Small packing rooms print codes on empty bags and flat sheets, and one person spends the shift laying them on the coding conveyor. They need a benchtop pneumatic vacuum sheet feeder. It takes the top bag off a pile and hands it to the conveyor, one at a time, on demand.

The operator loads the pile from the front while standing close to moving parts. A stop at the machine, a stop from the line or a loss of mains must halt it, and only a deliberate press may restart it. The room is dry but dusty, and surfaces are wiped with a damp cloth. Nothing that touches the bags may spoil the print. One person lifts the feeder onto the bench. It is a middle-priced machine: cost matters, but less than reliable feeding.

| Need | Target or limit |
|---|---|
| Volume | 120 a year |
| Bags and sheets (width × length) | 100 × 100 to 300 × 320 mm, up to 100 g each |
| Pile | up to 75 mm high and 6 kg |
| Rate | at least 20 a minute |
| Steady force on a trapped hand | 75 N at most |
| Change of bag size | within 5 minutes |
| Size without hoses and plugs | 450 wide × 600 long × 500 mm high |
| Mass | 16 kg at most |
| Supplies | air at 6 to 8 bar by 8 mm hose; 100 to 240 V mains |
| Conveyor docking | two M6 screws, 278 mm apart, 42 mm above the bench |
| Conveyor infeed | nip wheel 30 mm wide on the centre line, gripping 90 mm beyond the docking face and 159 mm above the bench; its top is 40 mm higher |

**Design reasoning**

## What the bag has to do

The pile rests against a wall at the delivery end. Each bag must rise over that wall and enter a nip 90 mm beyond the base. The bag weighs 1 N, so reach, pile height and hand safety set the sizes, not payload.

Load cases:
- 60 N of bags on the deck, plus both lifts pressing on the pile.
- Both lifts pressing down by mistake with the carrier fully out.
- One transfer cylinder stopping before the other.

## Getting over the wall

| Choice | Alternative | Why it loses |
|---|---|---|
| Two straight axes | Parallel-link arm | A 150 mm arm that follows the pile down 75 mm shifts the pick line by 150 − √(150² − 75²) = 20 mm |
| Long lift stroke | Rising pile table | Needs another guided drive for 60 N |
| A transfer cylinder over each side rail | One central cylinder | It would lie over the pile, where the operator loads |
| Bolted plates and bars | Welded box | Welding heat distorts the deck that squares the posts |

The cups pick 34 mm before the wall. A stroke of 125 mm carries the leading edge 14 mm past the nip; the next shorter standard stroke, 100 mm, ends 11 mm short. The raised cups stand 95 mm above the deck and 9 mm above the wall's shelf. The lifts need only those 95 mm, but take the same 125 mm cylinder, so that one type serves both axes.

The shelf is level with the nip: 73 mm of base plus an 86 mm wall gives 159 mm. Two cups, one each side of centre, leave the nip wheel free. At their innermost setting their lips are 42 mm apart.

## Force that a hand can stand

All four cylinders are ISO 6432, bore 12. A 10 mm bore has a 4 mm rod, which bends five times as far as the 6 mm one. At 6 bar a pair would push 2 × 0.6 × 113 = 136 N, so a second regulator gives the axes 2 bar at most.

| Axis | Needed | Available |
|---|---|---|
| Transfer | about 4 N to bring 0.85 kg to 300 mm/s in 10 mm, plus friction | 41 N out, 31 N back |
| Each lift | 1.7 N for rod, holder, cup and bag | 20 N down, 15 N up |
| Each cup | 1 N, if one carries the whole bag | 327 mm² × 0.06 N/mm² = 20 N |
| Guide knob | 10 N × 2 mm / (2π × 0.3 efficiency) = 11 N mm, or 1.4 N at the rim, plus felt drag | fingers |

The available cylinder forces allow 10% for seal friction.

If one transfer cylinder stops first, the other twists the crossbar with 20.4 N × 327 mm. Each ball carriage takes half, 3.3 N m, against about 13.7 rated. The rods screw into the crossbar, so their strokes are matched at assembly.

With both lifts pressing at their innermost setting, the slotted part of the crossbar sees 20.4 N × 131 mm on 235 mm³, or 11 MPa, which is low for 6061-T6, with its yield at about 276.

## From 100 to 300 mm wide

Two plate guides pass through slots in the wall. Fully open they stand 301 mm apart. Adding two 3.4 mm plates and two 19 mm posts gives the base width of 346 mm.

Each guide has its own Tr8 × 2 screw, which holds its setting by friction, and both run on one 8 mm rod. The near guide is driven 58.5 mm below that rod. Bearings spread over 50 mm cock only above a friction of 50 / (2 × 58.5) = 0.43; the polymer bushes have 0.15.

The lifts slide in crossbar slots and are clamped by their nose nuts. Each belongs at least 12 mm inside its guide and no more than 100 mm from the middle.

## Pieces for 120 machines a year

This volume does not repay moulds or dies. Flat parts are laser-cut, and bars keep their stock section.

| Pieces | Material | Process and its demand |
|---|---|---|
| Deck, bottom plate | 304, 3 mm | laser, then drilled; bottom plate tapped; the deck is thick enough for countersinks |
| Panels, hatch | 304, 1.5 mm | laser; flat |
| Wall, sensor bracket | 304, 1.5 mm | laser and bend; reliefs beside the wall's shelf |
| Guides, regulator straps | 304, 3.4 and 3 mm | laser; guides tapped |
| Frame bars | 6061-T6 | sawn flat bar, drilled and tapped |
| Posts, rails, crossbar, corner blocks, sliders | 6061-T6 | milled; room for round cutters |
| Cup holders, hose bushes | 6061-T6 | turned |
| Hose blocks, clamp caps | acetal | milled |
| Post bushes; pivot pins | brass; 303 | turned |
| Guide rod | hardened shafting | cut, faced and tapped |
| Sensor window; control board | acrylic; FR4 | laser; etched and populated |

Aluminium keeps the mass down. The frame bars, posts and rails total about 880 cm³ and would weigh 4.5 kg more in steel, which breaks the 16 kg limit.

Cylinders, ball guides, lead screws, valves, ejectors, regulators, switches and the potted 24 V supply are bought. The cups are NBR, which stands the rod grease and leaves no silicone on the print.

## Air, wires and stopping

The first regulator feeds a dump valve, the manifold and two ejectors. A branch feeds the low-pressure regulator and the two axis valves. Each cup has its own ejector and vacuum switch, so one leaking cup does not rob the other.

Hoses follow the posts and rails under ties. The vacuum hose slides through two blocks on each lift barrel and keeps the round rod from turning.

The stop button, the line's stop and a self-holding relay share the valve supply. Any break springs the axis valves to their exhaust centres, which vent the cylinders, and dumps the supply air; only the start button restores it.

## Building and reaching it

1. Build the bottom plate with its bars, corner blocks, supply, board and ejectors.
2. Fit the posts and manifold to the deck, lower it on, and close the panels.
3. Plug in the valves through the bottom hatch.
4. Fit the wall with its guides, then the lead screws and rails.
5. Fit the ball guides, transfer cylinders and crossbar. Run the crossbar to and fro before tightening the far track.
6. Add lifts, cups, regulators and hoses.

In service the valves come out through the hatch, and the cups pull off their barbs.

## Verdict against the brief

| Target | Verdict |
|---|---|
| 120 a year | Met: no piece needs its own mould or die |
| Bag sizes | Width met: 100 to 301 mm. Bags over about 209 mm long have their middle still behind the shelf's edge and rely on the nip, and the 34 mm ahead of the cups must droop less than 9 mm to clear the wall: both to be tested. If limp bags fail, the pick line must move nearer the wall |
| Pile | Met: the guides are 86 mm high, the pile 75. 101 N at mid-deck bends the deck by 0.0133 × 101 × 327² / 497 000 = 0.3 mm |
| 20 a minute | To be tested: with 10 mm ramps at both ends of each stroke, 0.97 s transfer, 0.92 s lift and 0.5 s wait make 2.4 s, leaving 0.6 s for suction and valves |
| 75 N | Met for steady force: 45 N without seal friction. Impact to be tested |
| Size change | To be tested: the full range takes 50 turns a knob, and the lifts need a spanner |
| Size | Met: about 401 × 526 × 437 mm, within 450 × 600 × 500 |
| Mass | About 14 kg; to be weighed |
| Supplies, docking | Met: 8 mm push-in inlet, 100 to 240 V supply, two M6 threads 278 mm apart and 42 mm up |
| Infeed | The bag reaches 14 mm past the nip line, but 9 mm above it, so it meets the wheel first and must slip under it: to be tested, with a lead-in that turns the edge down, which isn't in the model yet |
| Stops and restart | Provided by the circuit; to be tested |
| Dust, damp cloth | Not shown: the guide rod is plain steel and the ball guides lie open, so rust protection and covers must be settled |
| Clean print | Cup marks and rod grease to be tested |
| Cost | Not costed; a priced parts list is needed |

Tipping sets the axes' pressure. Both lifts pressing on the conveyor at full reach work to raise the feeder about its loading-end feet with 41 N × 429 mm = 17.6 N m. Its weight resists with about 137 N × 175 mm = 24 N m, an estimate still to be tested. Without seal friction the lifts give 45 N, or 19.4 N m. At 2.5 bar they would give 57 N, or 24.3 N m, and could just raise a feeder whose docking screws were forgotten, so the second regulator's spring ends at 2 bar. The screws must still be in before the air is turned on. The low pressure may slow the strokes, so the rate must be tested at 2 bar.

Weak spots that stay open:
- The near lift has no top switch; the 0.5 s wait covers its stroke. If it sticks low and its holder meets the wall, 41 N × 46 mm on the rod's thread core (10.7 mm³) gives 176 MPa. Stuck at the deck, 41 N × 104 mm on the full rod at the nose (21.2 mm³) gives 201 MPa. Both are close to yield, so this lift needs a top switch and a board input.
- The near lift is delivered at 88 mm with its guide at 82 mm, so it must be slid inward before the first pick. The drawing must set it at 70 mm or less.
- Closed-centre valves would trap air in the cylinders after a stop and grip a caught hand until a hose was pulled from its fitting. The exhaust-centre ones let the hand push itself free, but the lifts sink on a stop. The crossbar's coasting has to be tested, and so do the first strokes after a restart, which start with no air for the throttles to hold back. If the crossbar lunges, it needs meter-in throttles; whether sinking lifts count as halted is a question for the buyer.
- The vacuum switches confirm a pick, but not that it is a single bag; a double-bag sensor must be added.
- The hose loops need free space about 60 mm above the lifts, and at the sides when the crossbar comes back; the buyer has yet to confirm that room.

design.py (build123d, millimetres) builds the pieces and their assembly, and ends with product, the parts list, where each made piece names the folder of its shop programs. Its other words: bodies: what moves as one, the first standing still; joins: how the copies of a body hold; joints: a tree, each at 0 in the pose drawn; holds_by: the pair that keeps a setting, or hand, or load; stops: copies that meet at the end of a range; couples: gears, screws, belts and cables; cables: drawn only; order: each copy with the way it comes from, and how far; show: about six seconds of the product at work; in_place: wound, tied or threaded where it sits; carries: the load of its use; yearly: how many are made in a year; spec: the ratings, loads, sizes and flows of such a product; drives: what moves each axis; tools: tool points with their payload; tolerances: datums, sizes and fits that matter, by piece. Part 1 of 4:

FILE: design.py
"""Benchtop two-axis pneumatic vacuum feeder for bags and sheets.

x runs across the feed (knobs at -x), y from the loading face toward the conveyor, z up from the bench.
"""
import math

from build123d import *


# ---- Threads: pitch, clearance hole, countersink
G18 = 9.728  # ISO 228 G1/8
PITCH = {2.5: 0.45, 3: 0.5, 4: 0.7, 5: 0.8, 6: 1, 8: 2, G18: 0.907, 12: 1, 16: 1.5, 18: 1, 21: 1, 24: 1.5}  # 8 is the trapezoidal Tr8 x 2
CLEAR = {2.5: 2.9, 3: 3.4, 4: 4.5, 5: 5.5, 6: 6.6}
SINK = {3: 6.72, 4: 8.96, 5: 11.2}  # ISO 10642 heads
DRILL_POINT = 140
LEAD_IN = 0.4
DOWEL_D, DOWEL_SLIP, DOWEL_DEPTH = 3, 3.03, 5.5  # ISO 2338 m6: pressed into 3 H7, and a slip fit in the other piece

# ---- Base
BASE_W, BASE_L = 346, 404  # wide enough for the guides to open to 300
FOOT_H, FOOT_D, FOOT_WEB = 11, 25, 5  # rubber feet
PLATE_T, PANEL_T = 3.04, 1.52
BAR = 19.05
FRAME_W, FRAME_H = 15.875, 7.938  # bars behind the panels
BLOCK_H = 40  # corner blocks between the upper and lower bars
BASE_H = 2 * (PLATE_T + FRAME_H) + BLOCK_H
FLOOR_Z = FOOT_H + PLATE_T
BLOCK_Z = FLOOR_Z + FRAME_H
DECK_Z = FOOT_H + BASE_H
POST_X = (BASE_W - BAR) / 2
POST_YS = (BAR / 2, BASE_L - BAR / 2)
SIDE_X = POST_X + FRAME_W / 2  # inner face of the side panels
END_Y = (BAR - FRAME_W) / 2  # inner face of the loading panel
PLATE_GAP = 0.3
PLATE_W, PLATE_L = 2 * (SIDE_X - PLATE_GAP), BASE_L - 2 * (END_Y + PLATE_GAP)
PANEL_H = BASE_H - PLATE_GAP
SIDE_BAR_L, END_BAR_L = PLATE_L, 2 * (POST_X - PLATE_GAP) - FRAME_W
SIDE_SCREW_YS, END_SCREW_XS = (25, 185, 382), (-145.5, 0, 145.5)
PANEL_SCREW_ZS = (PLATE_T + FRAME_H / 2, BASE_H - PLATE_T - FRAME_H / 2)
END_SCREW_DEPTH = 7.6
PLATE_SCREW_X, PLATE_SCREW_YS = 98, (81, BASE_L - 81)
SIDE_BAR_SCREWS = [(s * POST_X, y) for s in (-1, 1) for y in PLATE_SCREW_YS]
END_BAR_SCREWS = [(s * PLATE_SCREW_X, y) for s in (-1, 1) for y in POST_YS]
CENTRE_SCREW_YS = (13, 84, 155)
EYE_D, WINDOW_W, WINDOW_T = 25, 40, 2  # the stack sensor's opening in the deck, and the dark window that seals it from below
BLOCK_X, BLOCK_SCREW_DEPTH = 139, 10.5
BLOCK_SCREWS = [(s * BLOCK_X, y) for s in (-1, 1) for y in POST_YS]
BLOCK_DOWEL_X, BLOCK_DOWEL_L, BLOCK_DOWEL_HOLE = 151, 16, 3.1  # each stands in a lower end bar, and locates it on the plate and the block on it
BLOCK_DOWELS = [(s * BLOCK_DOWEL_X, y) for s in (-1, 1) for y in POST_YS]
FEET = [(s * 125, y) for s in (-1, 1) for y in (45, BASE_L - 45)]
BLOCK_W = 38.1
BLOCK_MIDDLE = SIDE_X - BLOCK_W / 2
PORTS = [(163, 29, 5), (163, 11, 5), (148, 20, G18)]  # x, height on the block, thread: out, back, vacuum
PORT_CLEAR = {5: 10.5, G18: 16}
DOCK_Z = 20  # M6 holes for the conveyor

# ---- Posts and rails
POST_H, RAIL_L = 130, 510
RAIL_Z = DECK_Z + POST_H + BAR
FOOT_SCREW_OFF, FOOT_SCREW_DEPTH, TOP_SCREW_DEPTH = 1.3, 10.3, 14
POST_SCREW_YS = (POST_YS[0] - FOOT_SCREW_OFF, POST_YS[1] + FOOT_SCREW_OFF)
POST_SCREWS = [(s * POST_X, y) for y in POST_SCREW_YS for s in (-1, 1)]
DOWEL_L, DOWEL_OFF, FOOT_DOWEL_X, TOP_DOWEL_X = 8, 5.5, 4.5, 4  # two dowels square each post on the deck, and one locates its rail
TOP_DOWEL, DOWEL_VENT_D, RAIL_DOWEL_DEPTH = (TOP_DOWEL_X, -DOWEL_OFF), 2, DOWEL_L - DOWEL_DEPTH + 1
FOOT_DOWELS = [(s * POST_X + a * FOOT_DOWEL_X, y + inward * DOWEL_OFF) for y, inward in zip(POST_YS, (1, -1)) for s in (-1, 1) for a in (-1, 1)]
TOP_DOWELS = [(s * POST_X + TOP_DOWEL_X, y - DOWEL_OFF) for y in POST_YS for s in (-1, 1)]
RAIL_CBORE = (9.5, 5.5)

# ---- Cylinders: ISO 6432, bore 12
BORE, STROKE, BARREL_D, CAP_D, CAP_L, ROD_D = 12, 125, 13.3, 20, 11, 6
CYL_L = 50 + STROKE  # between the shoulders
NOSE_D, NOSE_L, ROD_OUT, ROD_THREAD = 16, 17, 22, 16
SPIGOT_L, PORT_IN, PORT_FACE = 6, 5.5, 9
NECK_D, NECK_L = 13.8, 2.5  # the threads' reliefs
PISTON_L = CYL_L - 2 * (CAP_L + SPIGOT_L) - STROKE
PISTON_AT = CAP_L + SPIGOT_L + PISTON_L / 2  # its magnet, from the front shoulder, rod out
EYE_W, EYE_AT, PIN_D = 12, CYL_L + 3, 6

# ---- Transfer axis: size 12 miniature ball guides
TRACK_W, TRACK_H, TRACK_Y, TRACK_L, TRACK_PITCH = 12, 8, 318, 190, 25
TRACK_HOLE_YS = [TRACK_Y + 20 + k * TRACK_PITCH for k in range(7)]
TRACK_SCREW_YS = [y for y in TRACK_HOLE_YS if abs(y - POST_YS[1]) > 10]  # one hole lies over the post's screw
TRACK_WEB, TRACK_SCREW_DEPTH = 3.5, 7.5
SEAT_W, SEAT_DEPTH, SEAT_CORNER, SEAT_Y = TRACK_W + 0.5, 1, 3.5, TRACK_Y - 4  # the track is pushed against the milled seat's -x shoulder
TRACK_Z = RAIL_Z - SEAT_DEPTH
CARRIAGE_W, CARRIAGE_L, CARRIAGE_H, CARRIAGE_HOLES, CARRIAGE_TAP = 27, 34.7, 13, (20, 15), 3.5
CROSS_L, CROSS_W, CROSS_T, CROSS_Y = 356, 31.75, 9.525, 474
CARRIAGE_OFF = 1.5  # flush with the crossbar's front face, so that a spanner turns the rod's nut
CROSS_Z = TRACK_Z + CARRIAGE_H
CROSS_TOP = CROSS_Z + CROSS_T
ROD_Z = CROSS_Z + CROSS_T / 2
CARRIAGE_SCREWS = [(s * POST_X + a * CARRIAGE_HOLES[0] / 2, CARRIAGE_OFF + b * CARRIAGE_HOLES[1] / 2) for s in (-1, 1) for a in (-1, 1) for b in (-1, 1)]
CROSS_CBORE = (6, 2.5)
SLOT_W, SLOT_FROM, SLOT_TO = NOSE_D + 0.2, 24, 132
ROD_ENGAGED, ROD_TAP_DEPTH = 8, 9.5
UNION_Y, UNION_SCREW_DEPTH, BRANCH_Y = 13, 7, -6
SHOULDER_Y = CROSS_Y - CROSS_W / 2 + ROD_ENGAGED - ROD_THREAD - ROD_OUT - STROKE
PIVOT_Y = SHOULDER_Y - EYE_AT
CLEVIS_H, CLEVIS_T, CLEVIS_GAP, CLEVIS_R, CLEVIS_BACK = 27, 2.5, EYE_W + 0.2, 7, 18  # the stock foot for ISO 6432 bores 12 and 16, with two holes for M5
CLEVIS_W, NOTCH_DEPTH = CLEVIS_GAP + 2 * CLEVIS_T, CLEVIS_H - (ROD_Z - RAIL_Z)
CLEVIS_SCREW_YS = (-13, 2)
NOTCH_YS = (PIVOT_Y - CLEVIS_BACK - 0.5, PIVOT_Y + CLEVIS_R + 0.5)
PIN_FIT_D, PIN_HEAD, PIN_GROOVE, PIN_TIP = PIN_D - 0.04, (9, 1.5), (5, 0.75), 1.5
PIN_GRIP = CLEVIS_W + 0.2

# ---- Lifts
LIFT_XS = (-88, 66)  # each is slid along its slot to suit the bag, and clamped by its nose nut
NOSE_WASHER_D, NOSE_WASHER_T, NOSE_NUT = 22, 1.5, (22, 6)  # a DIN 988 ring bridges the slot under the shoulder; the nut across flats, and high
LIFT_Z = CROSS_TOP + NOSE_WASHER_T
LOCK_NUT_T = 3
HOLDER_Z = LIFT_Z - ROD_OUT - LOCK_NUT_T - 1  # a turn is left over the nut, to level the cups
HOLDER_D, HOLDER_L, HOLDER_AF, HOLDER_FLAT_L, HOLDER_STEP = 15, 34, 13, 7, (13, 3)
HOLDER_TAP_DEPTH, HOLDER_PORT, HOLDER_SPOT_D, HOLDER_PORT_DEPTH = 13.5, 20.5, 9.525, 8.2
HOLDER_BORE_DEPTH = HOLDER_L - HOLDER_PORT + 8.5  # from the nipple's tip; a wall is left under the rod's thread
NIPPLE_D, NIPPLE_L, BARB_D, BARB_L, NIPPLE_BORE = 7, 8, 9, 3, 3.5
CUP_D, CUP_H, CUP_STEM, CUP_STRETCH = 22, 17, 12, 0.2  # its bore is so much a side under the nipple
HOSE_OFF = 20  # the vacuum hose runs this far in front of the barrel
HOSE_BLOCK_W, HOSE_BLOCK_T, HOSE_BLOCK_FRONT = 19, 8, 27
HOSE_BLOCK_ZS = (17, 116)  # above the cylinder's shoulder
JAW_BORE, JAW_L, JAW_GAP, JAW_CORNER, JAW_SCREW, JAW_SCREW_DEPTH = BARREL_D, 12.8, 0.2, 1.3, 9.6, 7  # the clamp
HOSE_HOLE, HOSE_BUSH_D, HOSE_BUSH_L, HOSE_BUSH_PRESS = 6.5, 10, 16, 0.08  # knurled where the block grips it

# ---- Wall and stack guides
WALL_Y, WALL_H, SHELF_W, RELIEF_W, WALL_SLOT = BASE_L - BAR, 86, 304, 1.6, 7
BEND_R = PANEL_T
RELIEF_Z = WALL_H - PANEL_T - BEND_R - 1.6
WALL_SCREW_ZS, WALL_SCREW_DEPTH = (6, 49, 82), 5.3
LEAD_ZS, GUIDE_ROD_Z = (15, 38), 73.5  # above the deck: near screw, far screw, rod
GUIDE_T, GUIDE_L, GUIDE_NOSE, GUIDE_STEP, TAB_H = 3.42, 125, 55, 29, 6.4
GUIDE_GAP, GUIDE_LIFT = 0.5, 0.4  # to each face of the wall, and over the deck
GUIDE_RADII = (16, 24, 19)  # top, hollow, toe
GUIDE_BACK, GUIDE_BACK_TOP = 18.5, 82.5  # the part behind the wall
GUIDE_X, GUIDE_MIN = 82, 50  # inner face
POST_GAP = 2 * POST_X - BAR
GUIDE_MAX = POST_GAP / 2 - GUIDE_T
SLOT_END_X = GUIDE_MIN + math.sqrt(WALL_SLOT**2 - TAB_H**2) / 2  # centre of the round end that stops the tab
GUIDE_ROD_D, GUIDE_ROD_TAP = 7.938, 8  # cut from shafting that is sold hardened and ground to h6
GUIDE_ROD_BAND = 0.05  # on its length, either way: the faced ends set the posts apart and keep the rod straight
BUSH_D, BUSH_BORE, BUSH_L, BUSH_FLANGE, BUSH_PLAY = 9, 5, 10, (11, 0.8), 0.03  # slipped into the post, and held by a set screw
BUSH_GROOVE, BUSH_SET_L = (8, 3.4), 5  # takes the set screw's tip
LEAD_D, LEAD_L, JOURNAL_D, DRIVE_L, TAIL_L = 8, BASE_W - 2 * BUSH_L - 0.5, BUSH_BORE - 0.05, 23, 9.5
LEAD_FLAT = (2, 12.2, 17)  # from the axis; from and to, beyond the shoulder
NUT_D, NUT_L, NUT_SPIGOT, NUT_FLANGE, NUT_SCREW = 10.2, 13.5, 1.5, (22, 12, 3.5), 8  # the stock Tr8 flange nut with two flats
SLIDER_W, SLIDER_H, SLIDER_TOP, SLIDER_L, SLIDER_BORE, SLIDER_SCREW = 15.875, 22.225, 8, 16.7, 10, 10
SLIDE_FLANGE, SLIDE_BUSH_L, SLIDE_BORE = (15, 1), 25, 8.03  # the flange is clamped between slider and guide
SLIDER_STEP = SLIDE_FLANGE[0] / 2 + 0.2
LONG_SLIDER_L, END_BUSH_L, SLIDER_CBORE = 50, 10, 6  # the near guide is driven 58.5 under the rod, and needs bearings so far apart not to cock
FELT_T, FELT_GAP = 1, 0.93  # squeezed under each knob for drag and end float
HUB_D, HUB_L, KNOB_D, KNOB_L, SET_L = 11, 5, 15, 12, 3

# ---- Filter regulators
REG_X, REG_YS, REG_W, REG_H, REG_PORT, REG_NECK = 193, (57, 221), 26, 25, 15, 24
REG_Z, BOWL_THREAD = RAIL_Z - BAR - PLATE_T, 21
REG_KNOB_D = 22  # passes the 22.4 core of the M24 x 1.5 panel nut
STRAP_W, STRAP_IN, STRAP_SCREW, STRAP_SCREW_DEPTH = 31, 7.5, 9, 8.1

# ---- Inside the base
GROMMET_HOLE, GROMMET_BORE = 14, 10
GROMMETS = [(60, 40), (97, 22), (120, 40), (374, 31)]  # y and height on the service panel
INLET_Y, INLET_CUT, INLET_SCREW = 290, (47.5, 27.5), 28.5  # IEC 60320 C14 module
SOCKET_Y = 345  # M12 socket in an M16 x 1.5 shell
BUTTON_D, BUTTON_PITCH, BUTTON_DEPTH, BUTTON_YS = 16, 1, 24, (150, 185)  # emergency stop, start
BULKHEAD_D, BULKHEAD_AF, BULKHEAD_HEAD, BULKHEAD_L, PANEL_NUT_T = 12, 14, 4, 15, 3
BULKHEADS = [(72, 20), (222, 40)]  # y and height on the service panel: throttle of the down stroke, exhaust
BOOT_WALL, BOOT_DEPTH, BOOT_GRIP, MAINS_WIRE = 1.5, 40, 0.15, 2.5
INLET_BODY, INLET_TAB_PITCH, INLET_DEPTH = (47, 27, 24), 8, 31
MANIFOLD_W, MANIFOLD_H, MANIFOLD_L, VALVE_PITCH, VALVE_H = 40, 20, 90, 19, 20
MANIFOLD_Y, MANIFOLD_Z = sum(CENTRE_SCREW_YS[1:]) / 2, DECK_Z - PLATE_T - MANIFOLD_H
VALVE_YS, VALVE_HOLES = (VALVE_PITCH, 0, -VALVE_PITCH), [(-12, -4.5), (12, 4.5)]  # transfer, lift, vacuum
HATCH_Y, HATCH_SIZE, HATCH_R, HATCH_LAP = 112.5, (140, 145), 8, 12  # under the manifold: valves are plumbed and changed through it
HATCH_SCREWS = [(a * (HATCH_SIZE[0] + HATCH_LAP) / 2, HATCH_Y + b * (HATCH_SIZE[1] + HATCH_LAP) / 2) for a in (-1, 1) for b in (-1, 1)]
VENT, VENT_PITCH, VENT_COUNT = (40, 4), 10, 5  # in the hatch, for the coils' heat
DUMP_AT, DUMP_HOLES = (108, GROMMETS[1][0]), [(-9, 0), (9, 0)]
EJECTORS, EJECTOR_HOLES = [(-120, 183), (120, 183)], [(-10.5, 0), (10.5, 0)]
SILENCER_D, SILENCER_L = 8, 9  # those of dump valve and ejectors pass through the bottom plate, which locates them, and blow under the base
BRANCH_T, BRANCH_L, BRANCH_PITCH, BRANCH_SEAT = 9.5, 18, 10, 9
SPLIT_AT, FEED_AT = (-95, 85), (60, 206)  # Y pieces: transfer hoses, ejector feed
SUPPLY_AT, SUPPLY_SIZE, SUPPLY_EAR, SUPPLY_HOLES = (0, 272), (102, 35, 26), (8, 2.5), [(-55, -12), (55, 12)]
EARTH_AT, EARTH_STACK = (128, 250), (0.5, 3.2, 0.8, 0.5)  # washer, nut, lug, washer
SENSOR_Y, SENSOR_D, SENSOR_L, SENSOR_NUT_T = CROSS_Y - STROKE, 18, 34, 4
SENSOR_HOLE = SENSOR_D + 0.3
BRACKET_W, BRACKET_H, BRACKET_WEB, BRACKET_FOOT, BRACKET_HOLES = 30, 45, 22, 20, [(34, -8), (34, 8)]
BOARD_AT, BOARD_SIZE, BOARD_T, SPACER_H = (-88, 340), (130, 80), 1.6, 8
SPACER_STUD, SPACER_TAP = 7, 6
BOARD_Z = FLOOR_Z + SPACER_H
BOARD_HOLES = [(a * (BOARD_SIZE[0] / 2 - 5), b * (BOARD_SIZE[1] / 2 - 5)) for a in (-1, 1) for b in (-1, 1)]
# Only plugs with the same pin-out are alike: the valves take JST PH, and supply, sensors, start, stop and line each their own count of JST XH
PLUG_PITCH, PLUG_H, PLUG_AMPS = {"XH": 2.5, "PH": 2}, {"XH": 9.8, "PH": 8}, {"XH": 3, "PH": 2}
HEADER = {"XH": (4.9, 5.75, 7), "PH": (3.9, 4.5, 6)}  # longer than its row of pins by, deep, high
PLUG_NAMES = {("XH", 2): "Two-pole plug", ("XH", 3): "Three-pole plug", ("XH", 4): "Four-pole plug", ("XH", 5): "Five-pole plug", ("XH", 6): "Six-pole plug",
              ("PH", 2): "Small two-pole plug", ("PH", 3): "Small three-pole plug"}
PLUGS = {"J1": (14, -33, "XH", 2), "J2": (-14, -33, "PH", 3), "J3": (-33, -33, "PH", 3), "J4": (-48, -33, "PH", 2), "J5": (1, -33, "PH", 2),
         "J6": (4, 33, "XH", 3), "J7": (-9, 33, "XH", 3), "J8": (-22, 33, "XH", 3), "J9": (43, 33, "XH", 3), "J10": (24, 33, "XH", 6),
         "J12": (-48, 33, "XH", 3), "J13": (-35, 33, "XH", 3), "J14": (27, -33, "XH", 5), "J15": (43, -33, "XH", 4)}  # x, y, series, poles


def shifted(origin, points):
    return [(origin[0] + x, origin[1] + y) for x, y in points]


SPACERS = shifted(BOARD_AT, BOARD_HOLES)
EJECTOR_SCREWS = [p for e in EJECTORS for p in shifted(e, EJECTOR_HOLES)]
BRACKET_SCREWS = shifted((0, SENSOR_Y), BRACKET_HOLES)
SUPPLY_SCREWS = shifted(SUPPLY_AT, SUPPLY_HOLES)
BRANCH_SCREWS = [(SPLIT_AT[0], SPLIT_AT[1] + BRANCH_Y), (FEED_AT[0], FEED_AT[1] - BRANCH_Y)]
BOTTOM_TAPPED = {3: FEET + BRACKET_SCREWS + EJECTOR_SCREWS + SUPPLY_SCREWS + HATCH_SCREWS + BRANCH_SCREWS, 5: POST_SCREWS}
BOTTOM_HOLES = {CLEAR[3]: SPACERS, CLEAR[4]: END_BAR_SCREWS + BLOCK_SCREWS + shifted(DUMP_AT, DUMP_HOLES) + [EARTH_AT], DOWEL_D + 0.3: BLOCK_DOWELS, SILENCER_D + 0.4: [DUMP_AT, *EJECTORS]}
DECK_SUNK = {3: [(0, y) for y in CENTRE_SCREW_YS], 4: SIDE_BAR_SCREWS + END_BAR_SCREWS}
DECK_HOLES = [(x, y, CLEAR[5]) for x, y in POST_SCREWS] + [(x, y, DOWEL_SLIP) for x, y in FOOT_DOWELS] + [(0, SENSOR_Y, EYE_D)]
SIDE_PANEL_L = BASE_L - 2 * (END_Y - PANEL_T)
SIDE_PANEL_HOLES = [(y, z, CLEAR[4]) for y in SIDE_SCREW_YS for z in PANEL_SCREW_ZS]
SERVICE_HOLES = (SIDE_PANEL_HOLES + [(y, z, GROMMET_HOLE) for y, z in GROMMETS] + [(SOCKET_Y, BASE_H / 2, NOSE_D + 0.3)]
                 + [(y, BASE_H / 2, BUTTON_D + 0.3) for y in BUTTON_YS] + [(y, z, BULKHEAD_D + 0.3) for y, z in BULKHEADS])
INLET_SCREWS = [(INLET_Y + s * INLET_SCREW, BASE_H / 2) for s in (-1, 1)]
END_PANEL_HOLES = [(x, z, CLEAR[4]) for x in END_SCREW_XS for z in PANEL_SCREW_ZS]
LOADING_HOLES = END_PANEL_HOLES + [(s * x, BLOCK_Z - FOOT_H + z, PORT_CLEAR[d]) for s in (-1, 1) for x, z, d in PORTS]
DELIVERY_HOLES = END_PANEL_HOLES + [(s * BLOCK_X, BLOCK_Z - FOOT_H + DOCK_Z, CLEAR[6]) for s in (-1, 1)]

# ---- Push-in elbows: hose, thread, across flats, seat to knee, body, leg
PORT_ELBOW, VACUUM_ELBOW = (4, 5, 8, 12, 9, 13), (6, G18, 13, 12, 11, 14)
CUP_ELBOW, MAIN_ELBOW, AIR_ELBOW = (6, 5, 8, HOSE_OFF - HOLDER_AF / 2, 10.5, 13), (8, G18, 13, 25, 13, 12), (4, G18, 13, 12, 10, 13)
COLLAR_L, HOSE_IN = 2.5, 4
THROTTLE_AXIS, THROTTLE_LEG, THROTTLE_CORE = 7, 19, 3.6
UNION_D, UNION_LEG, UNION_LUG = 11, 14, 8.5
SWITCH_R, SWITCH_L, SWITCH_W, SWITCH_TOP, SWITCH_LEAN = 11.2, 28, 8, 14.5, 50
TIE_T = 1

UP, DOWN, LEFT, RIGHT, FRONT, BACK = (0, 0, 1), (0, 0, -1), (-1, 0, 0), (1, 0, 0), (0, -1, 0), (0, 1, 0)
ON = (Align.CENTER, Align.CENTER, Align.MIN)
UNDER = (Align.CENTER, Align.CENTER, Align.MAX)
CUT = Mode.SUBTRACT


# ======== Sketches and hole forms that many pieces share

def at(point, z=UP, x=None):
    """A place whose z axis points along z, and its x axis along x."""
    return Location(Plane(point, x_dir=x or (BACK if abs(z[0]) > 0.9 else RIGHT), z_dir=z))


def half_section(*points):
    """Half of a turned section, as (radius, z)."""
    with BuildSketch(Plane.XZ) as section:
        with BuildLine():
            Polyline(*points, close=True)
        make_face()
    return section.sketch


def hexagon(across, z=0):
    with BuildSketch(Plane.XY.offset(z)) as section:
        RegularPolygon(across / 2, 6, major_radius=False)
    return section.sketch


def tap_drill(size):
    return round(size - PITCH[size] + 0.01, 1) if size > 2.5 else round(size - PITCH[size], 2)


def drill_depth(size, depth):
    """Full-size depth of the hole under a thread of that depth."""
    return round(depth + 1.5 * PITCH[size] + 0.1, 1)


def point_length(d, angle=DRILL_POINT):
    return d / 2 / math.tan(math.radians(angle / 2))


def tapped(size, depth, flat=False):
    """What tap and drill take out of a blind hole."""
    r, end = tap_drill(size) / 2, drill_depth(size, depth)
    with BuildPart() as hole:
        revolve(half_section((0, 0), (size / 2, 0), (size / 2, -depth), (r, -depth), (r, -end), (0, -end - (0 if flat else point_length(2 * r)))), Axis.Z)
    return hole.part


def dowel_seat(d=DOWEL_D, depth=DOWEL_DEPTH):
    """What drill, reamer and spot mill take out of a blind hole for a dowel."""
    with BuildPart() as hole:
        revolve(half_section((0, 0), (d / 2 + LEAD_IN, 0), (d / 2, -LEAD_IN), (d / 2, -depth - 0.5), (0, -depth - 1)), Axis.Z)
    return hole.part


def sheet_outline(plane, size, centre, holes):
    """A rectangular blank with round holes (x, y, d)."""
    with BuildSketch(plane) as blank:
        with Locations(centre):
            Rectangle(*size)
        for x, y, d in holes:
            with Locations((x, y)):
                Circle(d / 2, mode=CUT)
    return blank.sketch


# ======== Base

def make_deck():
    with BuildPart() as deck:
        extrude(sheet_outline(Plane.XY, (PLATE_W, PLATE_L), (0, BASE_L / 2), DECK_HOLES), PLATE_T)
        for size, points in DECK_SUNK.items():
            with Locations([(x, y, PLATE_T) for x, y in points]):
                CounterSinkHole(CLEAR[size] / 2, SINK[size] / 2, PLATE_T, 90)
    return deck.part


def make_sensor_window():
    with BuildPart() as window:
        with BuildSketch():
            RectangleRounded(WINDOW_W, WINDOW_W, 4)
        extrude(amount=WINDOW_T)
    return window.part


def make_bottom_plate():
    holes = [(x, y, d) for d, points in (BOTTOM_HOLES | BOTTOM_TAPPED).items() for x, y in points]
    with BuildPart() as plate:
        extrude(sheet_outline(Plane.XY, (PLATE_W, PLATE_L), (0, BASE_L / 2), holes), PLATE_T)
        with BuildSketch(), Locations((0, HATCH_Y)):
            RectangleRounded(*HATCH_SIZE, HATCH_R)
        extrude(amount=PLATE_T, mode=CUT)
    return plate.part


def make_hatch():
    with BuildPart() as hatch:
        with BuildSketch():
            with Locations((0, HATCH_Y)):
                RectangleRounded(*(side + 2 * HATCH_LAP for side in HATCH_SIZE), HATCH_LAP / 2)
                with GridLocations(1, VENT_PITCH, 1, VENT_COUNT):
                    SlotOverall(*VENT, mode=CUT)
            with Locations(HATCH_SCREWS):
                Circle(CLEAR[3] / 2, mode=CUT)
        extrude(amount=PANEL_T)
    return hatch.part


def make_side_panel():
    with BuildPart() as panel:
        extrude(sheet_outline(Plane.XY, (SIDE_PANEL_L, PANEL_H), (BASE_L / 2, PANEL_H / 2), SIDE_PANEL_HOLES), PANEL_T)
    return panel.part


def make_service_panel():
    with BuildPart() as panel:
        extrude(sheet_outline(Plane.XY, (SIDE_PANEL_L, PANEL_H), (BASE_L / 2, PANEL_H / 2), SERVICE_HOLES), PANEL_T)
        with BuildSketch(), Locations((INLET_Y, BASE_H / 2)):
            RectangleRounded(*INLET_CUT, 1)
        extrude(amount=PANEL_T, mode=CUT)
        with Locations(INLET_SCREWS):
            Hole(CLEAR[3] / 2)
    return panel.part


def make_loading_panel():
    with BuildPart() as panel:
        extrude(sheet_outline(Plane.XY, (PLATE_W, PANEL_H), (0, PANEL_H / 2), LOADING_HOLES), PANEL_T)
    return panel.part


def make_delivery_panel():
    with BuildPart() as panel:
        extrude(sheet_outline(Plane.XY, (PLATE_W, PANEL_H), (0, PANEL_H / 2), DELIVERY_HOLES), PANEL_T)
    return panel.part


def make_side_bar():
    with BuildPart() as bar:
        with Locations((0, BASE_L / 2)):
            Box(FRAME_W, SIDE_BAR_L, FRAME_H, align=ON)
        with Locations([(0, y) for y in PLATE_SCREW_YS]), Locations((0, 0, FRAME_H)):
            Hole(4 / 2, FRAME_H)
        with Locations([at((FRAME_W / 2, y, FRAME_H / 2), RIGHT) for y in SIDE_SCREW_YS]):
            Hole(4 / 2, FRAME_W)
        with Locations([at((0, y, 0), DOWN) for y in POST_SCREW_YS]):
            CounterSinkHole(CLEAR[5] / 2, SINK[5] / 2, FRAME_H, 90)
    return bar.part


def make_end_bar():
    with BuildPart() as bar:
        Box(END_BAR_L, FRAME_W, FRAME_H, align=ON)
        with Locations([(s * PLATE_SCREW_X, 0) for s in (-1, 1)]):
            Hole(4 / 2)
        with Locations([(s * BLOCK_X, 0, FRAME_H) for s in (-1, 1)]):
            CounterSinkHole(CLEAR[4] / 2, SINK[4] / 2, FRAME_H, 90)
        with Locations([(s * BLOCK_DOWEL_X, 0, FRAME_H) for s in (-1, 1)]):
            CounterSinkHole(DOWEL_D / 2, DOWEL_D / 2 + LEAD_IN, FRAME_H, 90)
        with Locations((0, CENTRE_SCREW_YS[0] - POST_YS[0])):
            Hole(3 / 2)
        with Locations([at((x, -FRAME_W / 2, FRAME_H / 2), FRONT) for x in END_SCREW_XS]):
            add(tapped(4, END_SCREW_DEPTH, flat=True), mode=CUT)
    return bar.part


def corner_block(holes):
    """Stands under a post, dowelled at its foot and screwed at both ends; holes: (x, height, thread)."""
    with BuildPart() as block:
        Box(BLOCK_W, FRAME_W, BLOCK_H, align=ON)
        for x, z, size in holes:
            with Locations(at((x - BLOCK_MIDDLE, 0, z), FRONT)):
                Hole(size / 2)
        with Locations(at((BLOCK_X - BLOCK_MIDDLE, 0, 0), DOWN), at((BLOCK_X - BLOCK_MIDDLE, 0, BLOCK_H))):
            add(tapped(4, BLOCK_SCREW_DEPTH), mode=CUT)
        with Locations(at((BLOCK_DOWEL_X - BLOCK_MIDDLE, 0, 0), DOWN)):
            CounterSinkHole(BLOCK_DOWEL_HOLE / 2, BLOCK_DOWEL_HOLE / 2 + LEAD_IN, DOWEL_DEPTH + 1, 90)
    return block.part


def make_port_block():  # leads three air lines through the loading face
    return corner_block(PORTS)


def make_dock_block():
    return corner_block([(BLOCK_X, DOCK_Z, 6)])


def make_sensor_bracket():
    web, top = BRACKET_WEB + PANEL_T, BRACKET_H - PANEL_T
    with BuildPart() as bracket:
        with BuildSketch(Plane.XZ) as side:
            with BuildLine():
                Polyline((-BRACKET_W / 2, top), (BRACKET_WEB, top), (BRACKET_WEB, 0), (web + BRACKET_FOOT, 0), (web + BRACKET_FOOT, PANEL_T),
                         (web, PANEL_T), (web, BRACKET_H), (-BRACKET_W / 2, BRACKET_H), close=True)
            make_face()
            for corner, r in (((BRACKET_WEB, top), BEND_R), ((web, PANEL_T), BEND_R), ((BRACKET_WEB, 0), BEND_R + PANEL_T), ((web, BRACKET_H), BEND_R + PANEL_T)):
                fillet(side.vertices().sort_by_distance(corner)[0], r)
        extrude(amount=BRACKET_W / 2, both=True)
        Hole(SENSOR_HOLE / 2)
        with Locations(BRACKET_HOLES):
            Hole(CLEAR[3] / 2)
    return bracket.part


def make_control_board():
    with BuildPart() as board:
        extrude(sheet_outline(Plane.XY, BOARD_SIZE, (0, 0), [(x, y, 3.2) for x, y in BOARD_HOLES]), BOARD_T)
    return board.part


# ======== Posts, rails and crossbar

def post_body(outward):
    """A post with the screws and dowels of its ends; outward is the sign of y toward the base's nearer end."""
    with BuildPart() as post:
        Box(BAR, BAR, POST_H, align=ON)
        with Locations((0, 0, POST_H)):
            add(tapped(5, TOP_SCREW_DEPTH), mode=CUT)
        with Locations(at((0, outward * FOOT_SCREW_OFF, 0), DOWN)):
            add(tapped(5, FOOT_SCREW_DEPTH), mode=CUT)
        with Locations(at((*TOP_DOWEL, POST_H)), *[at((s * FOOT_DOWEL_X, -outward * DOWEL_OFF, 0), DOWN) for s in (-1, 1)]):
            add(dowel_seat(), mode=CUT)
    return post.part


def make_loading_post():
    with BuildPart() as post:
        add(post_body(-1))
        with Locations(at((TOP_DOWEL_X, -BAR / 2, POST_H - DOWEL_DEPTH + 0.5), FRONT)):  # vents the dowel's seat
            Hole(DOWEL_VENT_D / 2, BAR / 2 - DOWEL_OFF)
    return post.part


def delivery_post(side):
    """The post that bears the lead screws; side is the sign of its outer face."""
    with BuildPart() as post:
        add(post_body(1))
        with Locations([at((side * BAR / 2, 0, z), (side, 0, 0)) for z in LEAD_ZS]):
            CounterSinkHole(BUSH_D / 2, BUSH_D / 2 + LEAD_IN, BAR, 90)
        with Locations([at((side * (BAR - BUSH_L) / 2, BAR / 2, z), BACK) for z in LEAD_ZS]):  # the bushes' set screws
            Hole(3 / 2, BAR / 2)
        with Locations(at((side * BAR / 2, 0, GUIDE_ROD_Z), (side, 0, 0))):
            CounterSinkHole(CLEAR[4] / 2, SINK[4] / 2, BAR, 90)
        with Locations([at((0, -BAR / 2, z), FRONT) for z in WALL_SCREW_ZS]):
            add(tapped(3, WALL_SCREW_DEPTH), mode=CUT)
    return post.part


def make_knob_post():
    return delivery_post(-1)


def make_far_post():
    return delivery_post(1)


def make_rail():
    with BuildPart() as rail:
        Box(BAR, RAIL_L, BAR, align=(Align.CENTER, Align.MIN, Align.MIN))
        with Locations((0, sum(NOTCH_YS) / 2, BAR)):
            Box(BAR, NOTCH_YS[1] - NOTCH_YS[0], NOTCH_DEPTH, align=UNDER, mode=CUT)
        with BuildSketch(Plane.XY.offset(BAR)), Locations((-TRACK_W / 2, SEAT_Y)):
            RectangleRounded(SEAT_W, RAIL_L, SEAT_CORNER, align=Align.MIN)
        extrude(amount=-SEAT_DEPTH, mode=CUT)
        with Locations((0, POST_YS[0], BAR), (0, POST_YS[1], BAR - SEAT_DEPTH)):
            CounterBoreHole(CLEAR[5] / 2, RAIL_CBORE[0] / 2, RAIL_CBORE[1], BAR)
        with Locations([(0, PIVOT_Y + y) for y in CLEVIS_SCREW_YS]):
            Hole(5 / 2)
        with Locations([(0, y, BAR - SEAT_DEPTH) for y in TRACK_SCREW_YS]):
            add(tapped(3, TRACK_SCREW_DEPTH), mode=CUT)
        with Locations([at((TOP_DOWEL_X, y - DOWEL_OFF, 0), DOWN) for y in POST_YS]):
            add(dowel_seat(DOWEL_SLIP, RAIL_DOWEL_DEPTH), mode=CUT)
        with Locations([at((0, y + s * STRAP_SCREW, 0), DOWN) for y in REG_YS for s in (-1, 1)]):  # for the regulator straps
            add(tapped(4, STRAP_SCREW_DEPTH), mode=CUT)
    return rail.part


def make_crossbar():
    with BuildPart() as bar:
        Box(CROSS_L, CROSS_W, CROSS_T, align=ON)
        with BuildSketch(), GridLocations(SLOT_FROM + SLOT_TO, 1, 2, 1):
            SlotOverall(SLOT_TO - SLOT_FROM, SLOT_W)
        extrude(amount=CROSS_T, mode=CUT)
        with Locations([(x, y, CROSS_T) for x, y in CARRIAGE_SCREWS]):
            CounterBoreHole(CLEAR[3] / 2, CROSS_CBORE[0] / 2, CROSS_CBORE[1], CROSS_T)
        with Locations((0, BRANCH_Y)):
            Hole(3 / 2)
        with Locations([at((s * POST_X, -CROSS_W / 2, CROSS_T / 2), FRONT) for s in (-1, 1)]):
            add(tapped(ROD_D, ROD_TAP_DEPTH), mode=CUT)
        with Locations(at((-CROSS_L / 2, UNION_Y, CROSS_T / 2), LEFT)):
            add(tapped(3, UNION_SCREW_DEPTH), mode=CUT)
    return bar.part


def make_pivot_pin():
    r, end = PIN_FIT_D / 2, PIN_GRIP + PIN_GROOVE[1] + PIN_TIP
    with BuildPart() as pin:
        revolve(half_section((0, -PIN_HEAD[1]), (PIN_HEAD[0] / 2, -PIN_HEAD[1]), (PIN_HEAD[0] / 2, 0), (r, 0), (r, end - LEAD_IN), (r - LEAD_IN, end), (0, end)), Axis.Z)
        with BuildSketch(Plane.XY.offset(PIN_GRIP)):  # DIN 6799 groove
            Circle(PIN_D)
            Circle(PIN_GROOVE[0] / 2, mode=CUT)
        extrude(amount=PIN_GROOVE[1], mode=CUT)
    return pin.part


def make_regulator_strap():
    reach = REG_X - POST_X
    with BuildPart() as strap:
        with BuildSketch():
            with Locations((-reach - STRAP_IN, 0)):
                Rectangle(reach + STRAP_IN, STRAP_W, align=(Align.MIN, Align.CENTER))
            Circle(STRAP_W / 2)
            Circle(REG_NECK / 2 + 0.15, mode=CUT)
            with Locations([(-reach, s * STRAP_SCREW) for s in (-1, 1)]):
                Circle(CLEAR[4] / 2, mode=CUT)
        extrude(amount=PLATE_T)
    return strap.part


# ======== Lifts

HOLDER_PROFILE = [(NIPPLE_D / 2 - LEAD_IN, -HOLDER_L - NIPPLE_L), (BARB_D / 2, -HOLDER_L - NIPPLE_L + BARB_L - 0.6), (BARB_D / 2, -HOLDER_L - NIPPLE_L + BARB_L),
                  (NIPPLE_D / 2, -HOLDER_L - NIPPLE_L + BARB_L), (NIPPLE_D / 2, -HOLDER_L), (HOLDER_STEP[0] / 2, -HOLDER_L), (HOLDER_STEP[0] / 2, HOLDER_STEP[1] - HOLDER_L),
                  (HOLDER_D / 2, HOLDER_STEP[1] + 1 - HOLDER_L), (HOLDER_D / 2, -LEAD_IN), (HOLDER_D / 2 - LEAD_IN, 0)]


def make_cup_holder():
    tip = -HOLDER_L - NIPPLE_L
    with BuildPart() as holder:
        revolve(half_section((0, tip + HOLDER_BORE_DEPTH + point_length(NIPPLE_BORE)), (NIPPLE_BORE / 2, tip + HOLDER_BORE_DEPTH), (NIPPLE_BORE / 2, tip), *HOLDER_PROFILE, (0, 0)), Axis.Z)
        add(tapped(ROD_D, HOLDER_TAP_DEPTH), mode=CUT)
        with GridLocations(HOLDER_AF + 2, 1, 2, 1):  # spanner flats
            Box(2, HOLDER_D, HOLDER_FLAT_L, align=UNDER, mode=CUT)
        with Locations(at((0, -HOLDER_AF / 2, -HOLDER_PORT), FRONT)):  # M5 port on a spot face
            Cylinder(HOLDER_SPOT_D / 2, 2, align=ON, mode=CUT)
            add(tapped(5, HOLDER_PORT_DEPTH, flat=True), mode=CUT)
    return holder.part


def hose_block(hole):
    """Leads the vacuum hose; its cap clamps it to a lift's barrel."""
    with BuildPart() as block:
        with BuildSketch() as outline:
            with Locations((0, (JAW_L - HOSE_BLOCK_FRONT) / 2)):
                Rectangle(HOSE_BLOCK_W, JAW_L + HOSE_BLOCK_FRONT)
            with Locations((-JAW_GAP, -JAW_L - JAW_GAP)):
                Rectangle(HOSE_BLOCK_W, HOSE_BLOCK_FRONT, align=Align.MIN, mode=CUT)
            fillet(outline.vertices().sort_by_distance((-JAW_GAP, -JAW_L))[0], JAW_CORNER)
            Circle(JAW_BORE / 2, mode=CUT)
        extrude(amount=HOSE_BLOCK_T)
        with Locations((0, -HOSE_OFF, HOSE_BLOCK_T)):
            CounterSinkHole(hole / 2, hole / 2 + LEAD_IN, HOSE_BLOCK_T, 90)
        with Locations([at((-JAW_GAP, s * JAW_SCREW, HOSE_BLOCK_T / 2), RIGHT) for s in (-1, 1)]):
            add(tapped(2.5, JAW_SCREW_DEPTH, flat=True), mode=CUT)
    return block.part


def make_clamp_cap():
    with BuildPart() as cap:
        with BuildSketch() as outline:
            with Locations((JAW_GAP, 0)):
                Rectangle(HOSE_BLOCK_W / 2 - JAW_GAP, 2 * JAW_L, align=(Align.MIN, Align.CENTER))
            chamfer(outline.vertices().sort_by_distance((0, -JAW_L))[0], 0.6)
            Circle(JAW_BORE / 2, mode=CUT)
        extrude(amount=HOSE_BLOCK_T)
        with Locations([at((0, s * JAW_SCREW, HOSE_BLOCK_T / 2), RIGHT) for s in (-1, 1)]):
            Hole(CLEAR[2.5] / 2)
    return cap.part


def make_upper_hose_block():
    return hose_block(HOSE_HOLE)


def make_lower_hose_block():
    return hose_block(HOSE_BUSH_D)


def make_hose_bush():
    with BuildPart() as bush:
        Cylinder((HOSE_BUSH_D + HOSE_BUSH_PRESS) / 2, HOSE_BUSH_L, align=ON)
        Hole(HOSE_HOLE / 2)
        chamfer(bush.edges().filter_by(GeomType.CIRCLE), LEAD_IN)
    return bush.part


# ======== Wall and stack guides

def wall_slots(side):
    """Heights of the two slots on that side."""
    return LEAD_ZS[side > 0], GUIDE_ROD_Z


def make_wall():
    with BuildPart() as wall:
        with BuildSketch(Plane.XZ):
            Rectangle(BASE_W, WALL_H, align=(Align.CENTER, Align.MIN))
            with Locations((0, WALL_H - PANEL_T - BEND_R)):
                Rectangle(SHELF_W + 2 * RELIEF_W, WALL_H, align=(Align.CENTER, Align.MIN), mode=CUT)
            for side in (-1, 1):
                with Locations((side * (SHELF_W + RELIEF_W) / 2, WALL_H)):
                    SlotOverall(2 * (WALL_H - RELIEF_Z), RELIEF_W, rotation=90, mode=CUT)
                with Locations([(side * BASE_W / 2, z) for z in wall_slots(side)]):
                    SlotCenterToCenter(BASE_W - 2 * SLOT_END_X, WALL_SLOT, mode=CUT)
                with Locations([(side * POST_X, z) for z in WALL_SCREW_ZS]):
                    Circle(CLEAR[3] / 2, mode=CUT)
        extrude(amount=PANEL_T)
        with BuildSketch(Plane.YZ):  # the shelf that the bags cross
            with Locations((BEND_R, WALL_H - PANEL_T - BEND_R)):
                Circle(BEND_R + PANEL_T)
                Circle(BEND_R, mode=CUT)
                Rectangle(WALL_H, WALL_H, align=(Align.MAX, Align.MIN), mode=Mode.INTERSECT)
            with Locations((BEND_R, WALL_H)):
                Rectangle(BAR - BEND_R, PANEL_T, align=(Align.MIN, Align.MAX))
        extrude(amount=SHELF_W / 2, both=True)
    return wall.part


def guide_holes(side):
    """Plain holes (y, z, d) and M3 holes (y, z) behind the wall."""
    z = LEAD_ZS[side > 0]
    plain = [(BAR / 2, z, NUT_D + 0.2), (BAR / 2, GUIDE_ROD_Z, SLIDER_BORE)] + [(BAR / 2, other, LEAD_D + 2) for other in LEAD_ZS if other > z]
    return plain, [(BAR / 2, z - NUT_SCREW), (BAR / 2, z + NUT_SCREW), (BAR / 2, GUIDE_ROD_Z - SLIDER_SCREW)]


def stack_guide(side):
    """A flat plate: two tabs pass through the wall and carry the part behind it."""
    face, low = -PANEL_T - GUIDE_GAP, LEAD_ZS[side > 0] - NUT_SCREW - 4.5
    plain, screws = guide_holes(side)
    with BuildPart() as guide:
        with BuildSketch() as outline:
            Polygon((face, GUIDE_LIFT), (face, WALL_H), (-GUIDE_NOSE, WALL_H), (-GUIDE_NOSE, GUIDE_STEP), (-GUIDE_L, GUIDE_STEP), (-GUIDE_L, GUIDE_LIFT), align=None)
            for corner, r in zip(((-GUIDE_NOSE, WALL_H), (-GUIDE_NOSE, GUIDE_STEP), (-GUIDE_L, GUIDE_STEP)), GUIDE_RADII):
                fillet(outline.vertices().sort_by_distance(corner)[0], r)
            with Locations([(-PANEL_T / 2, z) for z in wall_slots(side)]):
                Rectangle(PANEL_T + 2 * GUIDE_GAP, TAB_H)
            with Locations((GUIDE_GAP, low)):
                Rectangle(GUIDE_BACK - GUIDE_GAP, GUIDE_BACK_TOP - low, align=Align.MIN)
            for y, z, d in plain + [(y, z, 3) for y, z in screws]:
                with Locations((y, z)):
                    Circle(d / 2, mode=CUT)
        extrude(amount=GUIDE_T)
    return guide.part


def make_near_guide():
    return stack_guide(-1)


def make_far_guide():
    return stack_guide(1)


def slider_body(length):
    with BuildPart() as slider:
        with Locations((SLIDER_TOP - SLIDER_H / 2, 0)):
            Box(SLIDER_H, SLIDER_W, length, align=UNDER)
        with Locations((-SLIDER_STEP, 0)):
            Box(SLIDER_H, SLIDER_W, SLIDE_FLANGE[1], align=(Align.MIN, Align.CENTER, Align.MAX), mode=CUT)
        with Locations((0, 0, -SLIDE_FLANGE[1])):
            CounterSinkHole(SLIDER_BORE / 2, SLIDER_BORE / 2 + LEAD_IN, length, 90)
        with Locations((-SLIDER_SCREW, 0)):
            Hole(CLEAR[3] / 2)
    return slider.part


def make_slider():
    return slider_body(SLIDER_L)


def make_long_slider():
    with BuildPart() as slider:
        add(slider_body(LONG_SLIDER_L))
        with Locations(at((0, 0, -LONG_SLIDER_L), DOWN)):
            CounterSinkHole(SLIDER_BORE / 2, SLIDER_BORE / 2 + LEAD_IN, END_BUSH_L, 90)
        with Locations(at((-SLIDER_SCREW, 0, -LONG_SLIDER_L), DOWN)):
            Hole(SLIDER_CBORE / 2, LONG_SLIDER_L - SLIDER_L)
    return slider.part


def make_guide_rod():
    with BuildPart() as rod:
        Cylinder(GUIDE_ROD_D / 2, POST_GAP)
        chamfer(rod.edges().filter_by(GeomType.CIRCLE), LEAD_IN)
        with Locations(at((0, 0, POST_GAP / 2)), at((0, 0, -POST_GAP / 2), DOWN)):
            add(tapped(4, GUIDE_ROD_TAP), mode=CUT)
    return rod.part


def make_post_bush():
    r = (BUSH_D - BUSH_PLAY) / 2
    with BuildPart() as bush:
        revolve(half_section((BUSH_BORE / 2, -BUSH_L), (r - LEAD_IN, -BUSH_L), (r, LEAD_IN - BUSH_L), (r, 0), (BUSH_FLANGE[0] / 2, 0), (BUSH_FLANGE[0] / 2, BUSH_FLANGE[1]),
                             (BUSH_BORE / 2, BUSH_FLANGE[1])), Axis.Z)
        chamfer(bush.edges().filter_by(GeomType.CIRCLE).group_by(SortBy.RADIUS)[0], 0.3)
        with BuildSketch(Plane.XY.offset(-BUSH_L / 2)):
            Circle(BUSH_D)
            Circle(BUSH_GROOVE[0] / 2, mode=CUT)
        extrude(amount=BUSH_GROOVE[1] / 2, both=True, mode=CUT)
    return bush.part


# ======== Bought: cylinders, guides and lead screws

def make_lead_screw():  # the rolled thread is drawn plain
    r, end = JOURNAL_D / 2, LEAD_L + TAIL_L
    with BuildPart() as screw:
        revolve(half_section((0, -DRIVE_L), (r - LEAD_IN, -DRIVE_L), (r, LEAD_IN - DRIVE_L), (r, 0), (LEAD_D / 2, 0), (LEAD_D / 2, LEAD_L), (r, LEAD_L),
                             (r, end - LEAD_IN), (r - LEAD_IN, end), (0, end)), Axis.Z)
        with Locations((LEAD_FLAT[0], 0, -LEAD_FLAT[1])):  # for the knob's set screw
            Box(LEAD_D, LEAD_D, LEAD_FLAT[2] - LEAD_FLAT[1], align=(Align.MIN, Align.CENTER, Align.MAX), mode=CUT)
    return screw.part


def make_lead_nut():
    d, across, t = NUT_FLANGE
    with BuildPart() as nut:
        with BuildSketch():
            Circle(d / 2)
            Rectangle(d, across, mode=Mode.INTERSECT)
        extrude(amount=-t)
        with Locations((0, 0, NUT_SPIGOT)):
            Cylinder(NUT_D / 2, NUT_L + NUT_SPIGOT, align=UNDER)
        Hole(LEAD_D / 2)
        with GridLocations(2 * NUT_SCREW, 1, 2, 1):
            Hole(CLEAR[3] / 2)
    return nut.part


def make_barrel():
    with BuildPart() as barrel:
        with BuildSketch(Plane.XY.offset(CAP_L)):
            Circle(BARREL_D / 2)
            Circle(BORE / 2, mode=CUT)
        extrude(amount=CYL_L - 2 * CAP_L)
    return barrel.part


def make_front_cap():
    with BuildPart() as cap:
        revolve(half_section((ROD_D / 2 + 0.02, -NOSE_L), (NOSE_D / 2 - 1, -NOSE_L), (NOSE_D / 2, 1 - NOSE_L), (NOSE_D / 2, -NECK_L - 1), (NECK_D / 2, -NECK_L),
                             (NECK_D / 2, 0), (CAP_D / 2, 0), (CAP_D / 2, CAP_L - 1), (CAP_D / 2 - 1, CAP_L), (BORE / 2, CAP_L), (BORE / 2, CAP_L + SPIGOT_L), (4, CAP_L + SPIGOT_L), (4, 2), (ROD_D / 2 + 0.02, 2)), Axis.Z)
        with Locations(at((0, PORT_FACE, PORT_IN), BACK)):
            Box(CAP_D, CAP_L, 2, align=ON, mode=CUT)
            Hole(5 / 2, PORT_FACE - 2)
    return cap.part

def make_rear_cap():
    start, end = CYL_L - CAP_L, CYL_L + NOSE_L
    with BuildPart() as cap:
        revolve(half_section((2.5, start - SPIGOT_L), (BORE / 2, start - SPIGOT_L), (BORE / 2, start), (CAP_D / 2 - 1, start), (CAP_D / 2, start + 1), (CAP_D / 2, CYL_L - 2.5),
                             (NECK_D / 2, CYL_L + 1), (NECK_D / 2, CYL_L + NECK_L), (NOSE_D / 2, CYL_L + NECK_L + 1), (NOSE_D / 2, end - 1), (NOSE_D / 2 - 1, end), (0, end), (0, CYL_L - 2.5), (2.5, CYL_L - 2.5)), Axis.Z)
        with Locations([(s * (EYE_W + CAP_D) / 2, 0, EYE_AT - 9) for s in (-1, 1)]):
            Box(CAP_D, CAP_D, 2 * NOSE_L, align=ON, mode=CUT)
        with Locations(at((0, PORT_FACE, CYL_L - PORT_IN), BACK)):
            Box(CAP_D, CAP_L, 2, align=ON, mode=CUT)
            Hole(5 / 2, PORT_FACE)
        with Locations(at((0, 0, EYE_AT), RIGHT)):
            Hole(PIN_D / 2)
    return cap.part


def make_piston_rod():  # drawn retracted
    top = CYL_L - CAP_L - SPIGOT_L
    with BuildPart() as rod:
        revolve(half_section((0, -ROD_OUT - ROD_THREAD), (ROD_D / 2 - 0.6, -ROD_OUT - ROD_THREAD), (ROD_D / 2, 0.6 - ROD_OUT - ROD_THREAD), (ROD_D / 2, top - PISTON_L),
                             (BORE / 2 - 0.03, top - PISTON_L), (BORE / 2 - 0.03, top), (0, top)), Axis.Z)
        with BuildSketch(*[Plane.XY.offset(top - z) for z in (3, PISTON_L - 3)]):  # lips of the two piston seals
            Circle(BORE)
            Circle(BORE / 2 - 1, mode=CUT)
        extrude(amount=0.6, both=True, mode=CUT)
    return rod.part


def make_clevis_foot():
    with BuildPart() as foot:
        with BuildSketch(Plane.YZ):
            Polygon((-CLEVIS_BACK, 0), (CLEVIS_R, 0), (CLEVIS_R, CLEVIS_H), (0.8 - CLEVIS_R, CLEVIS_H + 3), align=None)
            with Locations((0, CLEVIS_H)):
                Circle(CLEVIS_R)
                Circle(PIN_D / 2, mode=CUT)
        extrude(amount=CLEVIS_W / 2, both=True)
        fillet(foot.edges().filter_by(Axis.Y).group_by(Axis.Z)[0], CLEVIS_T + 0.5)
        with BuildSketch(Plane.XZ), Locations((0, CLEVIS_T + CLEVIS_H)):
            RectangleRounded(CLEVIS_GAP, 2 * CLEVIS_H, 0.5)
        extrude(amount=CLEVIS_BACK + 1, both=True, mode=CUT)
        with Locations([(0, y) for y in CLEVIS_SCREW_YS]):
            Hole(CLEAR[5] / 2, 2 * CLEVIS_T)
    return foot.part


def track_section(play):
    with BuildSketch(Plane.XZ) as section:
        Rectangle(TRACK_W + 2 * play, TRACK_H + play, align=(Align.CENTER, Align.MIN))
        with Locations([(s * (TRACK_W / 2 + play), TRACK_H - 2.6) for s in (-1, 1)]):
            Circle(1.2, mode=CUT)
    return section.sketch


def make_track():
    with BuildPart() as track:
        extrude(track_section(0), -TRACK_L)
        with Locations([(0, y - TRACK_Y, TRACK_H) for y in TRACK_HOLE_YS]):
            CounterBoreHole(3.5 / 2, 3, TRACK_H - TRACK_WEB, TRACK_H)
    return track.part


def make_carriage():
    with BuildPart() as carriage:
        with Locations((0, 0, 3)):
            Box(CARRIAGE_W, CARRIAGE_L - 13, CARRIAGE_H - 3, align=ON)
            Box(CARRIAGE_W - 0.6, CARRIAGE_L, CARRIAGE_H - 4.4, align=ON)
        extrude(track_section(0.04), CARRIAGE_L, both=True, mode=CUT)
        with Locations((0, 0, CARRIAGE_H)), GridLocations(*CARRIAGE_HOLES, 2, 2):
            Hole(3 / 2, CARRIAGE_TAP)
        with Locations([at((0, s * CARRIAGE_L / 2, 9.8), (0, s, 0)) for s in (-1, 1)]):  # grease holes
            Hole(1, 2)
    return carriage.part


def make_slide_bush():
    with BuildPart() as bush:
        Cylinder(SLIDER_BORE / 2 + 0.02, SLIDE_BUSH_L, align=UNDER)
        chamfer(bush.edges().sort_by(Axis.Z)[0], LEAD_IN)
        Cylinder(SLIDE_FLANGE[0] / 2, SLIDE_FLANGE[1], align=UNDER)
        Hole(SLIDE_BORE / 2)
    return bush.part


def make_end_bush():
    with BuildPart() as bush:
        Cylinder(SLIDER_BORE / 2 + 0.02, END_BUSH_L, align=ON)
        chamfer(bush.edges().sort_by(Axis.Z)[-1], LEAD_IN)
        Hole(SLIDE_BORE / 2)
    return bush.part


def make_knob_hub():
    with BuildPart() as hub:
        revolve(half_section((BUSH_BORE / 2, 0), (HUB_D / 2, 0), (HUB_D / 2, HUB_L), (4.2, HUB_L), (4.2, KNOB_L), (BUSH_BORE / 2, KNOB_L)), Axis.Z)
        with Locations(at((HUB_D / 2, 0, HUB_L / 2), RIGHT)):
            Hole(3 / 2, HUB_D / 2)
    return hub.part


def make_knob():
    with BuildPart() as knob:
        revolve(half_section((4.2, HUB_L), (6.2, HUB_L), (6.2, HUB_L + 3), (KNOB_D / 2, HUB_L + 4.5), (KNOB_D / 2, HUB_L + KNOB_L), (0, HUB_L + KNOB_L),
                             (0, KNOB_L + 1), (4.2, KNOB_L + 1)), Axis.Z)
        fillet(knob.edges().filter_by(GeomType.CIRCLE).sort_by(Axis.Z)[-1], 3)
    return knob.part


def make_cup():
    seat = [(r - CUP_STRETCH, z + HOLDER_L) for r, z in HOLDER_PROFILE[:5]]
    with BuildPart() as cup:
        revolve(half_section(*seat, (CUP_STEM / 2, 0), (CUP_STEM / 2, 5.5 - CUP_H), (CUP_STEM / 2 + 1.5, 3.5 - CUP_H), (CUP_D / 2, 0.6 - CUP_H), (CUP_D / 2, -CUP_H),
                             (CUP_D / 2 - 0.8, -CUP_H), (CUP_STEM / 2, 3 - CUP_H), (2, 4 - CUP_H), (2, -NIPPLE_L)), Axis.Z)
    return cup.part


def make_switch():
    """Reed switch on its saddle; the barrel's axis is z, the cable leaves toward -z."""
    with BuildPart() as switch:
        with Locations((SWITCH_TOP, 0)):
            Box(SWITCH_TOP, SWITCH_W, 14, align=(Align.MAX, Align.CENTER, Align.CENTER))
        Hole(BARREL_D / 2)
        with Locations((SWITCH_R, 0, -4)):
            Box(5.5, 6, SWITCH_L - 4)
            Cylinder(2.2, SWITCH_L / 2 + 2, align=UNDER)
    return switch.part


# ======== Bought: air

def thread_length(size):
    return 5.5 if size == G18 else 3.5


def make_elbow_stud(kind):
    hose, size, across, *_ = kind
    with BuildPart() as stud:
        extrude(hexagon(across), 4)
        Cylinder(size / 2, thread_length(size), align=UNDER)
        Hole(min(hose, size) / 2 - 1)
    return stud.part


def make_elbow_body(kind):
    hose, size, across, knee, d, leg = kind
    with BuildPart() as body:
        with Locations((0, 0, 4)):
            Cylinder(d / 2 - 0.8, knee - 4 + d / 2 - 1.5, align=ON)
        with Locations(at((0, 0, knee), RIGHT)):
            with Locations((0, 0, 1 - d / 2)):
                Cylinder(d / 2 - 0.5, d / 2 + 3, align=ON)
            with Locations((0, 0, 4)):
                Cylinder(d / 2, leg - 4, align=ON)
                Cylinder(hose / 2, leg, align=ON, mode=CUT)
            with Locations((0, 0, -hose / 4)):
                Cylinder(hose / 2 - 0.7, leg, align=ON, mode=CUT)
        Cylinder(min(hose, size) / 2 - 1, knee, align=ON, mode=CUT)
    return body.part


def make_release_ring(kind):
    hose, size, across, knee, d, leg = kind
    with BuildPart() as ring:
        with BuildSketch(Plane.YZ.offset(leg)), Locations((0, knee)):
            Circle(d / 2 - 1.2)
            Circle(hose / 2, mode=CUT)
        extrude(amount=1)
        with BuildSketch(Plane.YZ.offset(leg + 1)), Locations((0, knee)):
            Ellipse(d / 2 + 1, d / 2 - 0.3)
            Circle(hose / 2, mode=CUT)
        extrude(amount=COLLAR_L - 1)
    return ring.part


def make_connector(kind):  # straight
    hose, size, across, knee, d, leg = kind
    with BuildPart() as connector:
        extrude(hexagon(across), 4)
        Cylinder(d / 2 - 0.6, leg - 2, align=ON)
        Cylinder(size / 2, thread_length(size), align=UNDER)
        Hole(hose / 2 - 1)
        with Locations((0, 0, leg - 2)):
            Hole(hose / 2, leg - 4)
    return connector.part


def make_throttle_needle():
    with BuildPart() as needle:
        revolve(half_section((1, -3.5), (2.5, -3.5), (2.5, 0), (4, 0), (4, 2), (2.8, 2), (2.8, 12), (3.6, 12), (3.6, 16), (1.6, 16), (1.6, 22), (3.2, 22),
                             (3.2, 27), (0, 27), (0, 9), (1, 9)), Axis.Z)
        extrude(hexagon(7, 17), 2)
        with Locations(at((3, 0, THROTTLE_AXIS), RIGHT)):
            Hole(0.9, 3)
    return needle.part
